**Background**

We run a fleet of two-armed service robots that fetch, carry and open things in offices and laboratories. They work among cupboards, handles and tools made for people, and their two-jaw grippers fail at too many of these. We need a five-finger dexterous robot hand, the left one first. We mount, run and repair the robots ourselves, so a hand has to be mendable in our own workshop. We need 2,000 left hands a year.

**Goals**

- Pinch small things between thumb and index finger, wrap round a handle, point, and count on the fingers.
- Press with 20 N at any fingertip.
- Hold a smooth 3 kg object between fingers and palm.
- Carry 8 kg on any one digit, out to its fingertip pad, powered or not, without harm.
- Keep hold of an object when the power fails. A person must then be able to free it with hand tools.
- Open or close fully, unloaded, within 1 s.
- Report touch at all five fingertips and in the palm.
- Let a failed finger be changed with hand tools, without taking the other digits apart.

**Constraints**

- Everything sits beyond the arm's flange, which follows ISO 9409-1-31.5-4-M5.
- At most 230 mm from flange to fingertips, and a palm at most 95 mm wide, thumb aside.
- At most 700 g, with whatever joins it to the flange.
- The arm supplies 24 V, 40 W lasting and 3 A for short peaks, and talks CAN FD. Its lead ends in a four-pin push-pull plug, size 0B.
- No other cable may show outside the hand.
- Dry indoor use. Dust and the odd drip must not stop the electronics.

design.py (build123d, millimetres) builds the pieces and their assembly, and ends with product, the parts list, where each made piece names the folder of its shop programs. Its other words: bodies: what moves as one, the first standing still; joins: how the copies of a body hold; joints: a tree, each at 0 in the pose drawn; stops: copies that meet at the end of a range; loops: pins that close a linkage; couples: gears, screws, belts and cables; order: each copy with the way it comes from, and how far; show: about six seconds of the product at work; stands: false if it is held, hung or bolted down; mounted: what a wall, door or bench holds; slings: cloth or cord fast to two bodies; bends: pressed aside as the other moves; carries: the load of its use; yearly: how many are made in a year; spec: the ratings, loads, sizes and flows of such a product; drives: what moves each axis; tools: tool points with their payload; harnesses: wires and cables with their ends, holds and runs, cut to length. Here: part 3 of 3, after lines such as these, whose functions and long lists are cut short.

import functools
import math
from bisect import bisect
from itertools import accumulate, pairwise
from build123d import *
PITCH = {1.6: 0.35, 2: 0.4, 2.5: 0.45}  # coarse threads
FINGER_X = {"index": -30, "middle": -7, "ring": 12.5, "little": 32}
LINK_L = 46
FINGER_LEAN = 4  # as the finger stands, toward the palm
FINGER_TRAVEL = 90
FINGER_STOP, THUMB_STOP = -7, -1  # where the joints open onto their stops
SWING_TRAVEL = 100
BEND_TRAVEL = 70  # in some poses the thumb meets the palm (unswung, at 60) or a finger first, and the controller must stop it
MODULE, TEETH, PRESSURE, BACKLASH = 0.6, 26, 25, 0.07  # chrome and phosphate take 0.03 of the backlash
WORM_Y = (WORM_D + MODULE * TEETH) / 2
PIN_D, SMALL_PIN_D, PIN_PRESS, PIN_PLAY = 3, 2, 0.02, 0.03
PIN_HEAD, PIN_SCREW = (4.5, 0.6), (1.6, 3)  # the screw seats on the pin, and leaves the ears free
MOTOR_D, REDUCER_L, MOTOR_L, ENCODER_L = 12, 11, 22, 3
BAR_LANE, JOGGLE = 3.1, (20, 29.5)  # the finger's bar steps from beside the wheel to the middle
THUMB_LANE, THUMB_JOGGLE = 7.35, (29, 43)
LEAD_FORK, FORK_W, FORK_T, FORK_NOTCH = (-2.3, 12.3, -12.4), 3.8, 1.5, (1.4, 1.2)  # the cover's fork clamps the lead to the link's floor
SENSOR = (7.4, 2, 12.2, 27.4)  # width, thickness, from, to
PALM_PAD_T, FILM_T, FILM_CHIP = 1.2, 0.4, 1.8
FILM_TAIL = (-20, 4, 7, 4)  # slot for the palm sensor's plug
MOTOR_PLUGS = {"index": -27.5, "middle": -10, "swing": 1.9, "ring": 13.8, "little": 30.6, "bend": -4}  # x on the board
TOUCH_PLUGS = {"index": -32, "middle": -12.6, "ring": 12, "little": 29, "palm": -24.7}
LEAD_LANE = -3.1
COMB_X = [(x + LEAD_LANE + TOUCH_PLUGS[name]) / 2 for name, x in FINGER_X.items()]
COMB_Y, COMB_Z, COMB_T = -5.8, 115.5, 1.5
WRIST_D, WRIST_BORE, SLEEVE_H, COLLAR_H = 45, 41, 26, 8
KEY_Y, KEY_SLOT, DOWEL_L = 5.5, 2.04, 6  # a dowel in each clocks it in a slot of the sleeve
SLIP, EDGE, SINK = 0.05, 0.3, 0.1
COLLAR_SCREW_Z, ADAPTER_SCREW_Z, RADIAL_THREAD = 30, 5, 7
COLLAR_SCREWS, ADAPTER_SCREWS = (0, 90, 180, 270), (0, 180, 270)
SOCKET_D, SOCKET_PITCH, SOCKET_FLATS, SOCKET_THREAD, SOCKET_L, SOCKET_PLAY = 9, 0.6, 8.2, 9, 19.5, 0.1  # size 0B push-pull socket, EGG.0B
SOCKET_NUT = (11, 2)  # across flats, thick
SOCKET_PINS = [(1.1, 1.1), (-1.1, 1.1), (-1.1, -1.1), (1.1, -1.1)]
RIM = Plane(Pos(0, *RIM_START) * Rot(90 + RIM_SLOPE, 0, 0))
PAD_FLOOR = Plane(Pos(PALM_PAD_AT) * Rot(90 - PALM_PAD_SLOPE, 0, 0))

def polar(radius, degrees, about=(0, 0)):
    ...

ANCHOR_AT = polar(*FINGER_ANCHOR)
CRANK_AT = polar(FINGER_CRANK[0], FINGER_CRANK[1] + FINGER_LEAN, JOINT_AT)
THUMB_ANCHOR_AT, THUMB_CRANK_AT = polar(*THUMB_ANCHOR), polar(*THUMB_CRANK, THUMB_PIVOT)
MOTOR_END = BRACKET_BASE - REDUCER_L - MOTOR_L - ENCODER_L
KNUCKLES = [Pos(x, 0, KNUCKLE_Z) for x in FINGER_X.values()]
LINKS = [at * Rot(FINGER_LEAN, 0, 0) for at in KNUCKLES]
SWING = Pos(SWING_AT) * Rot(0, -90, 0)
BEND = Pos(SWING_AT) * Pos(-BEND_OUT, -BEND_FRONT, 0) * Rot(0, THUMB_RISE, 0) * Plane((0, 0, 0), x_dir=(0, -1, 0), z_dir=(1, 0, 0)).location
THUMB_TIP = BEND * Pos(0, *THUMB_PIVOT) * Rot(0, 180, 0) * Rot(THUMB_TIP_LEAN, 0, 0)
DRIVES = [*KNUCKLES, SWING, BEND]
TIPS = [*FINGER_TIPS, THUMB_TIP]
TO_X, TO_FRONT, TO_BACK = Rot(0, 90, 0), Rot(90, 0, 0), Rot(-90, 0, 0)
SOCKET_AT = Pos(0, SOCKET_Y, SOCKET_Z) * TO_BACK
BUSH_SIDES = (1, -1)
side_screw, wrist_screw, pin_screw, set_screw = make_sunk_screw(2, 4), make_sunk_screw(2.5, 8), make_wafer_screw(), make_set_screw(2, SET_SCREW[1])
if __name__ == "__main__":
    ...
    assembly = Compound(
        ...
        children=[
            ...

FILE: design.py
            *[Rot(0, 0, turn) * Pos(WRIST_D / 2 - SINK, 0, COLLAR_SCREW_Z) * TO_X * wrist_screw for turn in COLLAR_SCREWS],  # Wrist screw
            *[Rot(0, 0, turn) * Pos(WRIST_D / 2 - SINK, 0, ADAPTER_SCREW_Z) * TO_X * wrist_screw for turn in ADAPTER_SCREWS],  # Wrist screw
        ]
    )

# ---------------------------------------------------------------- product


def point(frame, x, y, z):
    return [round(v, 3) for v in (frame * Pos(x, y, z)).position]


def way(frame, x, y, z):
    return [round(v, 5) for v in ((frame * Pos(x, y, z)).position - frame.position).normalized()]


def copies(name, *numbers):
    return [f"{name}-{n}" for n in numbers]


def of(number, *names):
    return [f"{name}-{number}" for name in names]


def pair(name, number):
    return copies(name, 2 * number - 1, 2 * number)


def put(names, frame=Location(), side=None, travel=25):
    return {"put": names, **({"from": way(frame, *side), "travel": travel} if side else {})}


def made(name, material, finish):
    return {name: {"folder": name.lower().replace(" ", "_"), "material": material, "finish": finish}}


def hardened_pin(d, length):
    return {"bought": f"hardened dowel pin {d} m6 x {length}, steel, ISO 8734", "material": "hardened steel, 60 HRC", "finish": "ground steel", "grams": round(0.00785 * math.pi * d * d / 4 * length, 2)}


def hinge(name, on, moves, frame, at=(0, 0, 0), axis=(1, 0, 0), span=None):
    return {"name": name, "type": "hinge", "on": on, "moves": moves, "at": point(frame, *at), "axis": way(frame, *axis), **({"range": span} if span else {})}


FINGERS = list(enumerate(FINGER_X, 1))
AXES = [f"{name} knuckle" for name in FINGER_X] + ["thumb swing", "thumb bend"]
TIP_COPIES = copies("Finger tip", 1, 2, 3, 4) + ["Thumb tip-1"]
LINK_COPIES = copies("Finger link", 1, 2, 3, 4)
GEARMOTOR = "brushless coreless gear motor 12 mm, 24 V, planetary gearbox 44:1, magnetic encoder, 550 rpm free, 0.092 N m rated, 0.28 N m peak"
WHEEL_COPIES = copies("Worm wheel", 1, 2, 3, 4) + pair("Thumb wheel", 1)
GUNMETAL, GRAPHITE, RUBBER = "#454e53 paint", "#38383a paint", "#363434 rubber"


def bush_steps(n, at):
    """Each bush goes in between the cheeks, and outward until its flange seats."""
    return [{"put": [name], "path": [[round(v * far, 3) for v in way(at, *move)] for move, far in (((-side, 0, 0), 3), ((0, -1, 0), 15))]} for name, side in zip(pair("Pivot bush", n), BUSH_SIDES)]


def drive_steps(n):
    at = DRIVES[n - 1]
    steps = [
        put(of(n, "Knuckle bracket")),
        *[put([name], at, (side, 0, 0), 8) for name, side in zip(pair("Knuckle bush", n), BUSH_SIDES)],
        *[put(of(n, name), at, (0, 0, -1), 35) for name in ("Worm bush", "Worm", "Thrust adjuster")],
        put(of(n, "Planetary reducer", "Reducer shaft", "Motor", "Encoder"), at, (0, 0, -1), 18),
        put(of(n, "Motor screw"), at, (0, -1, 0), 10),
    ]
    return [{"group": f"drive {n}", "steps": steps}]


def tip_steps(n, bar, bar_side):
    at = TIPS[n - 1]
    steps = [put([TIP_COPIES[n - 1]]), *bush_steps(n, at)]
    steps += [put(of(n, "Tip touch sensor"), at, (0, -1, 0), 12), *[put([name], at, bar_side, 12) for name in pair("Coupler spacer", n)[::-1]]]
    return {"group": f"tip {n}", "steps": steps + [put([bar], at, bar_side, 20), put(of(n, "Crank pin"), at, (1, 0, 0), 16)]}


def pin_steps(pin, screw, at):
    return [put([pin], at, (-1, 0, 0), 22), put([f"Joint screw-{screw}"], at, (1, 0, 0), 8)]


def finger_steps(n):
    at, link = DRIVES[n - 1], LINKS[n - 1]
    face = link * RIM.location
    steps = [
        put([f"@drive {n}"]),
        put([f"@tip {n}"], at, (0, 0, 1), 15),
        put(of(n, "Anchor pin"), at, (1, 0, 0), 10),
        put(of(n, "Finger link"), TIPS[n - 1], (0, 1, 0), 35),
        *pin_steps(f"Joint pin-{n}", n, at),
        put(of(n, "Worm wheel"), at, (0, -1, 0), 20),
        *pin_steps(f"Knuckle pin-{n}", n + 5, at),
        put(of(n, "Wheel screw"), link, (0, -1, 0), 15),
        put(of(n, "Finger cover"), face, (0, 0, 1), 15),
        put(pair("Cover screw", n), face, (0, 0, 1), 12),
        put(of(n, "Finger pad"), face, (0, 0, 1), 12),
        *[put([name], at, (side, 0, 0), 8) for name, side in zip(pair("Tip screw", n), BUSH_SIDES)],
        put(of(n, "Tip pad"), TIPS[n - 1], (0, -1, 0), 12),
    ]
    return [*drive_steps(n), tip_steps(n, f"Finger coupler-{n}", (0, -1, -0.3)), {"group": f"finger {n}", "steps": steps}]


def thumb_steps():
    carrier = [put(["Thumb carrier-1"])]
    for n, side in ((1, -1), (2, 1)):
        carrier += [put(of(n, "Thumb wheel"), SWING, (0, 0, side), 20), put(of(n, "Thumb wheel screw"), SWING, (0, 0, -side), 20)]
    steps = [
        put(["Thumb link-1"]),
        put(pair("Bracket dowel", 6), BEND, (0, 1, 0)),
        put(["@tip 5"], BEND, (0, 1, 0), 35),
        *pin_steps("Joint pin-5", 5, BEND),
        put(["@drive 6"], BEND, (0, 1, 0)),
        put(["Tip pad-5"], THUMB_TIP, (0, -1, 0), 12),
        put(copies("Thumb bracket screw", 1, 2, 3, 4), BEND, (0, -1, 0), 15),
        put(["Thumb pad-1"], BEND, (0, -1, 0), 12),
        put(["@carrier"], BEND, (0, -1, 0)),
        *pin_steps("Thumb pin-1", 11, BEND),
        put(["Anchor pin-5"], BEND, (-1, 0, 0), 10),
        put(["@drive 5"], SWING, (0, 1, 0), 20),
        *pin_steps("Knuckle pin-5", 10, SWING),
        put(["Thumb cover-1"], BEND, (0, 1, 0), 20),
        *[put([name], BEND, (1, 0, 0), 10) for name in pair("Side screw", 2)],
    ]
    return [*drive_steps(5), *drive_steps(6), tip_steps(5, "Thumb coupler-1", (0, -1, -0.3)), {"group": "carrier", "steps": carrier}, {"group": "thumb", "steps": steps}]


def radial_screws(first, turns):
    return [put([f"Wrist screw-{n}"], side=(*polar(1, turn), 0), travel=12) for n, turn in enumerate(turns, first)]


def grip(*angles):
    return dict(zip(AXES, angles))


# ---------------------------------------------------------------- wiring

BUS_NETS = ["+24V", "GND", "CANH", "CANL"]
INLET_NETS = ["+24V_IN", *BUS_NETS[1:]]


def motor_nets(name):
    return [f"{name.upper()}_{phase}" for phase in "UVW"] + ["GND", "+3V3", f"{name.upper()}_SIN", f"{name.upper()}_COS"]


def touch_nets(name):
    return ["+3V3_TOUCH", "GND", f"{name.upper()}_TOUCH"]


def leads(nets, source, target, sizes, first=1):
    return [[net, f"{source}.{k}", f"{target}.{k + first - 1}", size, amps] for k, (net, (size, amps)) in enumerate(zip(nets, sizes), 1)]


def lead_out(copy, frame, at, out, row=(1, 0, 0), pitch=0.7):
    return {"on": copy, "by": "lead", "at": point(frame, *at), "out": way(frame, *out), "row": way(frame, *row), "pitch": pitch}


def glued(copy, frame, at, along):
    return {"by": "glue", "on": copy, "at": point(frame, *at), "along": way(frame, *along)}


def board_plug(sockets, name):
    number = list(sockets).index(name) + 1 + len(MOTOR_PLUGS) * (sockets is TOUCH_PLUGS)
    return {"board": "Drive board-1", "ref": f"J{number}", "after": "Board screw-1", "keyed": "a sleeve on each lead names its digit"}


FINE = "AWG32 flex PTFE"
PHASE_WIRES = [(f"AWG30 flex PTFE {colour}", 0.27) for colour in ("yellow", "green", "blue")]
MOTOR_WIRES = PHASE_WIRES + [(f"{FINE} {colour}", amps) for colour, amps in (("black", 0.01), ("red", 0.01), ("white", 0.001), ("grey", 0.001))]
TOUCH_WIRES = [(f"{FINE} {colour}", 0.01) for colour in ("brown", "black", "grey")]
BUS_WIRES = [("AWG22 PTFE red", 1.8), ("AWG22 PTFE black", 1.8), ("AWG28 PTFE yellow", 0.05), ("AWG28 PTFE green", 0.05)]


def motor_harness(n, name):
    x, plug = FINGER_X[name], MOTOR_PLUGS[name]
    return {
        "name": f"{name} motor",
        "after": "Board screw-1",
        "ends": {"motor": lead_out(f"Encoder-{n}", DRIVES[n - 1], (0, WORM_Y, MOTOR_END), (0, 0, -1), (-1, 0, 0)), "board": board_plug(MOTOR_PLUGS, name)},
        "runs": [["motor", 22, [(x + plug) / 2, 4, 68], "board"]],
        "wires": leads(motor_nets(name), "motor", "board", MOTOR_WIRES),
    }


def finger_harness(n, name):
    link, knuckle = LINKS[n - 1], KNUCKLES[n - 1]
    fork = link * RIM.location * Pos(LEAD_FORK)
    return {
        "name": f"{name} touch",
        "after": f"@tip {n}",
        "ends": {"tip": lead_out(f"Tip touch sensor-{n}", TIPS[n - 1], (-2.5, 1, SENSOR[2]), (0, 0, -1)), "board": board_plug(TOUCH_PLUGS, name)},
        "holds": {
            "link": {"by": f"Finger cover-{n}", "at": point(fork, 0, 0, 0.5), "along": way(fork, 0, -1, 0)},
            "comb": {"by": "Lead comb-1", "at": [COMB_X[n - 1], COMB_Y, COMB_Z + COMB_T / 2], "along": [0, 0, -1], "after": "Board screw-1"},
        },
        "runs": [{"via": ["tip", 40, point(link, -2.5, 2.3, LINK_L), point(link, 0, 3.8, 36), "link", 37, point(link, LEAD_LANE, 1, 10), point(knuckle, LEAD_LANE, -4, 0), "comb", 6, "board"], "cover": "twisted"}],
        "wires": leads(touch_nets(name), "tip", "board", TOUCH_WIRES),
    }


HARNESSES = [
    *[harness(n, name) for n, name in FINGERS for harness in (motor_harness, finger_harness)],
    {
        "name": "swing motor",
        "after": "Board screw-1",
        "ends": {"motor": lead_out("Encoder-5", SWING, (0, WORM_Y - MOTOR_D / 2, MOTOR_END + ENCODER_L / 2), (0, -1, 0.8), pitch=0.3), "board": board_plug(MOTOR_PLUGS, "swing")},
        "runs": [["motor", 42, [24, -10, 61], [14, -6.5, 66], [5, -3, 68], "board"]],
        "wires": leads(motor_nets("swing"), "motor", "board", MOTOR_WIRES),
    },
    {
        "name": "thumb",
        "after": "@drive 6",
        "ends": {
            "motor": lead_out("Encoder-6", BEND, (*polar(MOTOR_D / 2, 225, (0, WORM_Y)), MOTOR_END + ENCODER_L / 2), (*polar(1, 225), 1), (*polar(1, 315), 0), 0.3),
            "tip": lead_out("Tip touch sensor-5", THUMB_TIP, (-2.5, 1, SENSOR[2]), (0, 0, -1)) | {"by": "solder"},
            "board": board_plug(MOTOR_PLUGS, "bend"),
        },
        "holds": {
            "can": glued("Motor-6", BEND, (-5.1, 5.7, -41), (0, 0, 1)) | {"by": "tape", "after": "Motor-6"},
            "potting": glued("Thumb tip-1", THUMB_TIP, (-2.8, 1, 6.5), (0, 0, -1)),
            "link": {"by": "Thumb cover-1", "at": point(BEND, -7.4, 12.2, -20), "along": way(BEND, 0, 0, 1)},
            "post": {"tie": "Palm frame-1", "at": [-6.5, -6.2, 43.2], "along": [1, 0, 0], "after": "Bracket screw-9"},
        },
        "runs": [
            ["motor", 11, point(BEND, -5.4, 5.3, -47), "can", 23, "link"],
            ["tip", 5, "potting", 52, point(BEND, 1.5, -5, -58), point(BEND, 1, -2, -45), point(BEND, -3, 2.5, -35), point(BEND, -7, 6, -28), "link"],
            {"via": ["link", 80, point(BEND, -7.7, 13.5, -2), [-30, -15, 48], [-25, -6, 47], [-19, -4, 42], "post"], "cover": "braid"},
            ["post", 46, [3, -6, 46], [7.3, -9.1, 58], [5, -9, 66], [-2, -8, 69], "board"],
        ],
        "wires": leads(motor_nets("bend"), "motor", "board", MOTOR_WIRES) + leads(touch_nets("thumb"), "tip", "board", TOUCH_WIRES, 8),
    },
    {
        "name": "palm touch",
        "after": "Side cover-1",
        "ends": {"film": lead_out("Palm touch sensor-1", PAD_FLOOR.location, (FILM_TAIL[0] + 3, FILM_TAIL[1], 0.35 - FILM_CHIP), (1, 0, -0.3), (0, 1, 0)), "board": board_plug(TOUCH_PLUGS, "palm") | {"after": "Side cover-1"}},
        "runs": [["film", 62, [-6, -11, 101], [2, -11, 107], [-6, -11, 112], [-19, -10, 113.5], "board"]],
        "wires": leads(touch_nets("palm"), "film", "board", TOUCH_WIRES),
    },
    {
        "name": "bus",
        "after": "Board screw-5",
        "ends": {"wrist": {"board": "Wrist board-1", "ref": "J2", "out": [0, 0, 1]}, "board": {"board": "Drive board-1", "ref": "J12"}},
        "runs": [{"via": ["wrist", 74, [12, -11, 42], [17, -14, 58], [27, -9, 76], "board"], "cover": "twisted"}],
        "wires": leads(BUS_NETS, "wrist", "board", BUS_WIRES),
    },
    {
        "name": "inlet",
        "after": "Wrist screw-4",
        "ends": {
            "socket": {"on": "Socket-1", "by": "solder", "after": "Socket-1", "at": point(SOCKET_AT, 0, 0, -SOCKET_L), "out": [0, -1, 0], "pins": {str(k): point(SOCKET_AT, *spot, -SOCKET_L) for k, spot in enumerate(SOCKET_PINS, 1)}},
            "wrist": {"board": "Wrist board-1", "ref": "J1"},
        },
        "runs": [{"via": ["socket", 24, [-4, -6, 14], "wrist"], "cover": "twisted"}],
        "wires": leads(INLET_NETS, "socket", "wrist", BUS_WIRES),
    },
]

# Rails: 24 V from the arm at the wrist socket, 1.8 A with all six drives at rated torque. All six at peak would ask 5.3 A, so the controller
#   shares out 3 A: three drives tighten at a time, and their worms then hold. It passes the wrist board's 3 A slow fuse,
#   reverse-polarity switch and surge clamp ("inlet", "bus"); 3.3 V, 0.3 A from the converter on the drive board.
# Motors, 0.27 A rated and 0.85 A peak: index U2, middle U3, thumb bend U4, thumb swing U5, ring U6, little U7 (2.5 A bridges), each through
#   its own seven wires, with the encoder's sine and cosine to the controller's converters (the "motor" harnesses and "thumb").
#   Each bridge's own comparator limits it to 0.96 A, under the rating of its AWG30 leads and 1 A plug.
# Touch sensors: a serial line each to the controller, and 3.3 V through a 0.15 A limiter (the "touch" harnesses and "thumb").
# Stop: the arm's stop circuit cuts the 24 V, and the controller puts all bridges to sleep on a fault or a silent bus; the worms hold the grip.
product = {
    "name": "Five-finger dexterous robot hand, left",
    "yearly": 2000,
    "pieces": {
        **made("Palm frame", "aluminium A380", "aluminium"),
        **made("Palm shell", "aluminium A380", GUNMETAL),
        **made("Back shell", "PC-ABS", GUNMETAL),
        **made("Side cover", "aluminium A380", GUNMETAL),
        **made("Knuckle cover", "PC-ABS", "#3b4146 plastic"),
        **made("Thumb boot", "silicone", RUBBER),
        **made("Palm pad", "rubber NBR", RUBBER),
        **made("Lead comb", "PA6", "black plastic"),
        **made("Wrist sleeve", "aluminium 6061-T6", "aluminium"),
        **made("Wrist collar", "aluminium 6061-T6", "aluminium"),
        **made("Arm adapter", "aluminium 6061-T6", "aluminium"),
        **made("Stand ring", "acrylic", "clear"),
        **made("Drive board", "FR4", "green"),
        **made("Wrist board", "FR4", "green"),
        **made("Knuckle bracket", "aluminium 7075-T6", "aluminium"),
        **made("Worm", "alloy steel 42CrMo4", "chrome"),
        **made("Worm wheel", "alloy steel 42CrMo4", "steel"),
        **made("Thumb wheel", "alloy steel 42CrMo4", "steel"),
        **made("Worm bush", "phosphor bronze", "bronze"),
        **made("Thrust adjuster", "phosphor bronze", "bronze"),
        **made("Knuckle bush", "phosphor bronze", "bronze"),
        **made("Pivot bush", "phosphor bronze", "bronze"),
        **made("Knuckle pin", "alloy steel 42CrMo4", "blackened steel"),
        **made("Thumb pin", "alloy steel 42CrMo4", "blackened steel"),
        **made("Joint pin", "alloy steel 42CrMo4", "blackened steel"),
        **made("Coupler spacer", "stainless steel 303", "stainless steel"),
        **made("Anchor pin", "alloy steel 42CrMo4", "steel"),
        **made("Finger link", "aluminium A380", GRAPHITE),
        **made("Finger cover", "PA6-GF30", "#424244 plastic"),
        **made("Finger pad", "rubber NBR", RUBBER),
        **made("Finger tip", "aluminium A380", GRAPHITE),
        **made("Finger coupler", "stainless spring steel 301", "stainless steel"),
        **made("Thumb carrier", "aluminium 7075-T6", "aluminium"),
        **made("Thumb link", "aluminium A380", GRAPHITE),
        **made("Thumb cover", "aluminium A380", GRAPHITE),
        **made("Thumb pad", "rubber NBR", RUBBER),
        **made("Thumb coupler", "stainless spring steel 301", "stainless steel"),
        **made("Thumb tip", "aluminium A380", GRAPHITE),
        **made("Tip pad", "rubber NBR", RUBBER),
        "Planetary reducer": {"bought": GEARMOTOR, "material": "steel", "finish": "steel", "grams": 7.8},
        "Reducer shaft": {"bought": GEARMOTOR, "material": "steel", "finish": "steel", "grams": 0.8},
        "Motor": {"bought": GEARMOTOR, "material": "steel", "finish": "blackened steel", "grams": 11.5},
        "Encoder": {"bought": GEARMOTOR, "material": "plastic", "finish": "black plastic", "grams": 0.7},
        "Tip touch sensor": {"bought": "fingertip tactile array 7 x 15 with wrap-round end cell and serial reader, 3.3 V, 20 N", "material": "plastic", "finish": "#b8741a plastic", "grams": 0.3},
        "Palm touch sensor": {"bought": "tactile film array 54 x 25 with serial reader, 3.3 V", "material": "plastic", "finish": "black plastic", "grams": 0.8},
        "Socket": {"bought": "push-pull panel socket size 0B, EGG.0B.304, 4 pins, 60 V, 7 A", "material": "brass, nickel plated", "finish": "nickel", "grams": 3.5, "threads": [{"male": True, "d": SOCKET_D, "pitch": SOCKET_PITCH, "from": [0, 0, 0], "to": [0, 0, -SOCKET_THREAD]}]},
        "Socket nut": {"bought": "thin panel nut M9x0.6, hexagon 11, 2 thick, brass", "material": "brass, nickel plated", "finish": "nickel", "grams": 0.7, "threads": [{"male": False, "d": SOCKET_D, "pitch": SOCKET_PITCH, "from": [0, 0, 0], "to": [0, 0, SOCKET_NUT[1]]}]},
        "Thermal pad": {"bought": "self-adhesive thermal gap pad, 3 W/mK", "material": "silicone", "finish": "#7f9bb5 rubber", "grams": 1.3},
        "Crank pin": hardened_pin(SMALL_PIN_D, 12),
        "Bracket dowel": hardened_pin(SMALL_PIN_D, DOWEL_L),
        "Wrist dowel": hardened_pin(SMALL_PIN_D, DOWEL_L),
        "Joint screw": {"bought": "wafer-head screw M1.6x3, head 4.5, with locking patch", "material": "steel", "finish": "blackened steel", "grams": 0.1, "threads": [{"male": True, "d": PIN_SCREW[0], "pitch": PITCH[PIN_SCREW[0]], "from": [0, 0, 0], "to": [0, 0, -PIN_SCREW[1]]}]},
        "Motor screw": {"bought": "ISO4026 M2x4 with locking patch"},
        "Tip screw": {"bought": "ISO4026 M2x4 with locking patch", "finish": "zinc steel"},
        "Bracket screw": {"bought": "ISO4762 M2x6 with locking patch"},
        "Heel screw": {"bought": "ISO10642 M2x8 with locking patch"},
        "Thumb bracket screw": {"bought": "ISO4762 M2x8 with locking patch"},
        "Wheel screw": {"bought": "ISO4762 M2x8 with locking patch"},
        "Thumb wheel screw": {"bought": "ISO4762 M2x6 with locking patch"},
        "Shell screw": {"bought": "ISO4762 M2x6 with locking patch"},
        "Board screw": {"bought": "ISO4762 M2x6 with locking patch"},
        "Comb screw": {"bought": "ISO4762 M2x6 with locking patch"},
        "Bezel screw": {"bought": "ISO4762 M1.6x8 with locking patch"},
        "Cover screw": {"bought": "ISO4762 M1.6x5 with locking patch"},
        "Side screw": {"bought": "ISO10642 M2x4 with locking patch"},
        "Wrist screw": {"bought": "ISO10642 M2.5x8 with locking patch"},
    },
    "bodies": {
        "palm": ["Palm frame-1"],
        **{f"{name} link": of(n, "Finger link", "Worm wheel", "Wheel screw", "Knuckle pin", "Joint pin", "Finger cover", "Finger pad") + copies("Joint screw", n, n + 5) + pair("Cover screw", n) for n, name in FINGERS},
        **{f"{name} coupler": of(n, "Finger coupler") for n, name in FINGERS},
        **{f"{name} tip": [TIP_COPIES[n - 1], *of(n, "Tip touch sensor", "Tip pad", "Crank pin"), *pair("Pivot bush", n), *pair("Coupler spacer", n)] + pair("Tip screw", n) * (name in FINGER_X) for n, name in [*FINGERS, (5, "thumb")]},
        **{f"{axis} worm": of(n, "Worm", "Reducer shaft") for n, axis in enumerate(AXES, 1)},
        "thumb carrier": ["Thumb carrier-1", *pair("Thumb wheel", 1), *pair("Thumb wheel screw", 1), "Knuckle pin-5", "Thumb pin-1", *copies("Joint screw", 10, 11), "Anchor pin-5"],
        "thumb link": [
            *of(1, "Thumb link", "Thumb cover", "Thumb pad"),
            *of(6, "Knuckle bracket", "Planetary reducer", "Motor", "Encoder", "Motor screw", "Thrust adjuster", "Worm bush"),
            *["Joint pin-5", "Joint screw-5", *pair("Knuckle bush", 6), *pair("Bracket dowel", 6), *copies("Thumb bracket screw", 1, 2, 3, 4), *pair("Side screw", 2)],
        ],
        "thumb coupler": ["Thumb coupler-1"],
    },
    "joins": [
        # Only bushes and dowels are set in retaining compound; it has cured before a joint is greased and put together.
        *[[bush, tip, "glue"] for n, tip in enumerate(TIP_COPIES, 1) for bush in pair("Pivot bush", n)],
        *[[bush, f"Knuckle bracket-{n}", "glue"] for n in range(1, 7) for bush in [*pair("Knuckle bush", n), f"Worm bush-{n}"]],
        *[[dowel, seat, "glue"] for n, seat in enumerate(["Palm frame-1"] * 5 + ["Thumb link-1"], 1) for dowel in pair("Bracket dowel", n)],
        # Each wheel slips on its pin, and its screw is tightened with the pin in place; screws and pin out, it can be renewed.
        *[[f"Knuckle pin-{n}", fork, "press"] for n, fork in enumerate(LINK_COPIES + ["Thumb carrier-1"], 1)],
        *[[f"Joint pin-{n}", fork, "press"] for n, fork in enumerate(LINK_COPIES + ["Thumb link-1"], 1)],
        *[[f"Crank pin-{n}", tip, "press"] for n, tip in enumerate(TIP_COPIES, 1)],  # the link's ears shut it in
        *[[*of(n, "Anchor pin", "Knuckle bracket"), "press"] for n, _ in FINGERS],
        ["Thumb pin-1", "Thumb carrier-1", "press"],
        ["Wrist dowel-1", "Palm frame-1", "glue"],
        ["Wrist dowel-2", "Arm adapter-1", "glue"],
        ["Anchor pin-5", "Thumb carrier-1", "press"],
        *[[name, tip, "glue"] for n, tip in enumerate(TIP_COPIES, 1) for name in of(n, "Tip touch sensor", "Tip pad")],
        *[[*of(n, "Finger pad", "Finger cover"), "glue"] for n, _ in FINGERS],
        ["Thumb pad-1", "Thumb link-1", "glue"],
        ["Palm touch sensor-1", "Palm shell-1", "glue"],
        ["Palm pad-1", "Palm touch sensor-1", "glue"],
        ["Thermal pad-1", "Palm frame-1", "glue"],
        *[["Thumb boot-1", name, "snap"] for name in of(1, "Palm shell", "Side cover")],
        # Silicone adhesive holds the cuff on the link alone. Over the thumb cover it is only stretched, and lifts off the port; both covers come off.
        ["Thumb boot-1", "Thumb link-1", "glue"],
    ],
    "joints": [
        *[hinge(f"{name} knuckle", "palm", f"{name} link", KNUCKLES[n - 1], span=[FINGER_STOP, FINGER_TRAVEL - FINGER_LEAN]) for n, name in FINGERS],
        *[hinge(f"{name} outer joint", f"{name} link", f"{name} tip", TIPS[n - 1]) for n, name in FINGERS],
        *[hinge(f"{name} anchor", "palm", f"{name} coupler", KNUCKLES[n - 1], (BAR_LANE, *ANCHOR_AT)) for n, name in FINGERS],
        hinge("thumb swing", "palm", "thumb carrier", SWING, span=[THUMB_STOP, SWING_TRAVEL]),
        hinge("thumb bend", "thumb carrier", "thumb link", BEND, axis=(-1, 0, 0), span=[THUMB_STOP, BEND_TRAVEL]),
        hinge("thumb tip joint", "thumb link", "thumb tip", THUMB_TIP),
        hinge("thumb anchor", "thumb carrier", "thumb coupler", BEND, (-THUMB_LANE, *THUMB_ANCHOR_AT)),
        *[hinge(f"{axis} worm", on, f"{axis} worm", at, (0, WORM_Y, 0), (0, 0, 1)) for axis, at, on in zip(AXES, DRIVES, ["palm"] * 5 + ["thumb link"])],
    ],
    # The controller keeps the turn counts when the rail falls. If they are lost it opens the fingers, then the thumb's bend and swing,
    # onto these stops at a third of the rated current; no coupler is loaded by them.
    "stops": [
        *[{"joint": f"{name} knuckle", "at": FINGER_STOP, "between": of(n, "Finger link", "Knuckle bracket")} for n, name in FINGERS],
        *[{"joint": AXES[n - 1], "at": THUMB_STOP, "between": ["Thumb carrier-1", f"Knuckle bracket-{n}"]} for n in (5, 6)],
    ],
    "loops": [
        *[{"between": [f"{name} coupler", f"{name} tip"], "at": point(KNUCKLES[n - 1], 0, *CRANK_AT), "axis": [1, 0, 0]} for n, name in FINGERS],
        {"between": ["thumb coupler", "thumb tip"], "at": point(BEND, -BAR_LANE, *THUMB_CRANK_AT), "axis": [0, 1, 0]},
    ],
    "couples": [{"follows": f"{axis} worm", "drive": axis, "ratio": -TEETH, "between": [f"Worm-{n}", WHEEL_COPIES[n - 1]]} for n, axis in enumerate(AXES, 1)],
    # Hard chrome slides on phosphated steel, greased for life with an NLGI 2 lithium EP grease with molybdenum disulphide: friction 0.08 to 0.11.
    # At 0.11 the set and its bearings pass 30 %, so 0.092 and 0.28 N m at the reducer, times 26, give the ratings; it locks from 0.05.
    # 20 N at a fingertip takes up to 1.7 N m (thumb 1.9) for the moment in which the grip tightens;
    # then the worm locks itself and holds it without current, so there is no brake.
    "drives": [{"joint": axis, "by": of(n, "Planetary reducer", "Reducer shaft"), "rated": 0.7, "peak": 2.2, "speed": 120} for n, axis in enumerate(AXES, 1)],
    "tools": [
        {"on": "Tip pad-1", "at": point(TIPS[0], 0, -3, 25), "payload_kg": 2},  # 20 N at a fingertip
        {"on": "Palm pad-1", "at": point(PAD_FLOOR.location, 0, 0, FILM_T + PALM_PAD_T), "payload_kg": 3},
    ],
    "harnesses": HARNESSES,
    # The boot is a 20 Shore A silicone bellows between palm and link. The swing unfolds the pleats of its back wall without stretching it;
    # at full swing the walls stretch by 20 % on average, and by 45 % at the lower back corner. It is drawn at rest
    "slings": [["Thumb boot-1", "palm", "thumb link"]],
    "bends": [["Thumb boot-1", name] for name in of(1, "Thumb carrier", "Thumb pin")],
    "order": [
        *[step for n, _ in FINGERS for step in finger_steps(n)],
        *thumb_steps(),
        {"group": "wrist", "steps": [put(["Wrist sleeve-1"]), put(["Wrist collar-1"], side=(0, 0, 1), travel=12), put(["Socket-1"], side=(0, 1, 0), travel=15), {"put": ["Socket nut-1"], "path": [[0, -19, 0], [0, 0, -28]]}]},
        {"group": "palm shell", "steps": [put(["Palm shell-1"]), *[put([name], PAD_FLOOR.location, (0, 0, 1), 15) for name in ("Palm touch sensor-1", "Palm pad-1")]]},
        put(["Palm frame-1"]),
        put(copies("Bracket dowel", *range(1, 9)), side=(0, 1, 0)),
        put(["Wrist dowel-1"], side=(1, 0, 0), travel=10),
        *[step for n, _ in FINGERS for step in (put([f"@finger {n}"], side=(0, 1, 0), travel=40), put(pair("Bracket screw", n), side=(0, -1, 0), travel=12))],
        put(["@thumb"], side=(-1, 0, 0), travel=75),
        put(pair("Bracket dowel", 5), side=(0, -1, 0), travel=12),
        put([*pair("Bracket screw", 5), "Heel screw-1"], side=(0, -1, 0), travel=12),
        put(["Lead comb-1"], side=(0, -1, 0)),
        put(pair("Comb screw", 1), side=(0, -1, 0), travel=12),
        put(["Thermal pad-1"], side=(0, -1, 0)),
        put(["Drive board-1"], side=(0, -1, 0), travel=40),
        put(copies("Board screw", 1, 2, 3, 4), side=(0, -1, 0), travel=12),
        put(["Wrist board-1"], side=(0, 0, -1)),
        put(pair("Board screw", 3), side=(0, 0, -1), travel=12),
        put(["@wrist"], side=(0, 0, -1)),
        *radial_screws(1, COLLAR_SCREWS),
        put(["Back shell-1"], side=(0, 1, 0), travel=30),
        put(copies("Shell screw", 1, 2, 3, 4), side=(0, 1, 0)),
        put(["Knuckle cover-1"], side=(0, 1, 0)),
        put(copies("Shell screw", 7, 8), side=(0, 1, 0)),
        {"put": ["Side cover-1"], "path": [[-14.5, 0, 0], [-10, 15, 0]]},
        put(["@palm shell"], side=(0, -1, 0), travel=45),
        put(copies("Shell screw", 5, 6), side=(0, 1, 0), travel=30),
        *[put([name], side=(x, 0, 0), travel=10) for name, x in zip(pair("Side screw", 1), (1, -1))],
        put(["Bezel screw-1"], side=(0, -1, 0), travel=12),
        put(["Thumb boot-1"], BEND, (0.3, 0, -1), 130),
        {"group": "adapter", "steps": [put(["Arm adapter-1"]), put(["Wrist dowel-2"], side=(1, 0, 0), travel=10)]},
        put(["@adapter"], side=(0, 0, -1), travel=15),
        *radial_screws(5, ADAPTER_SCREWS),
        put(["Stand ring-1"], side=(0, 0, -1), travel=15),
    ],
    "show": [
        {"move": grip(51, 10, 5, 0, 66, 27), "seconds": 1},
        {"move": grip(0, 0, 0, 0, 20, 0), "seconds": 0.7},
        {"move": grip(0, 0, 85, 85, 20, 55), "seconds": 0.9},
        {"move": grip(10, 10, 10, 10, 90, 0), "seconds": 0.9},
        {"move": grip(70, 70, 75, 80, 90, 8), "seconds": 0.9},
        {"move": grip(85, 85, 85, 85, 20, 10), "seconds": 0.8},
        {"move": grip(0, 0, 0, 0, 0, 0), "seconds": 0.9},
    ],
    # 8 kg on one digit: at the middle of a first link, or square to the pad of an open finger or the thumb.
    "carries": [{"on": ["Finger link-2"], "newtons": 78, "way": [0, 1, 0]}, *[{"on": of(n, "Tip pad"), "newtons": 78, "way": way(TIPS[n - 1], 0, 1, 0)} for n in (1, 5)]],
    "stands": False,
    "mounted": ["Arm adapter-1", "Stand ring-1"],  # the adapter is bolted down; the ring only lies on the stand
    "spec": {"grams": 490 + 14 + 19, "volts": 24, "watts": 40},
}
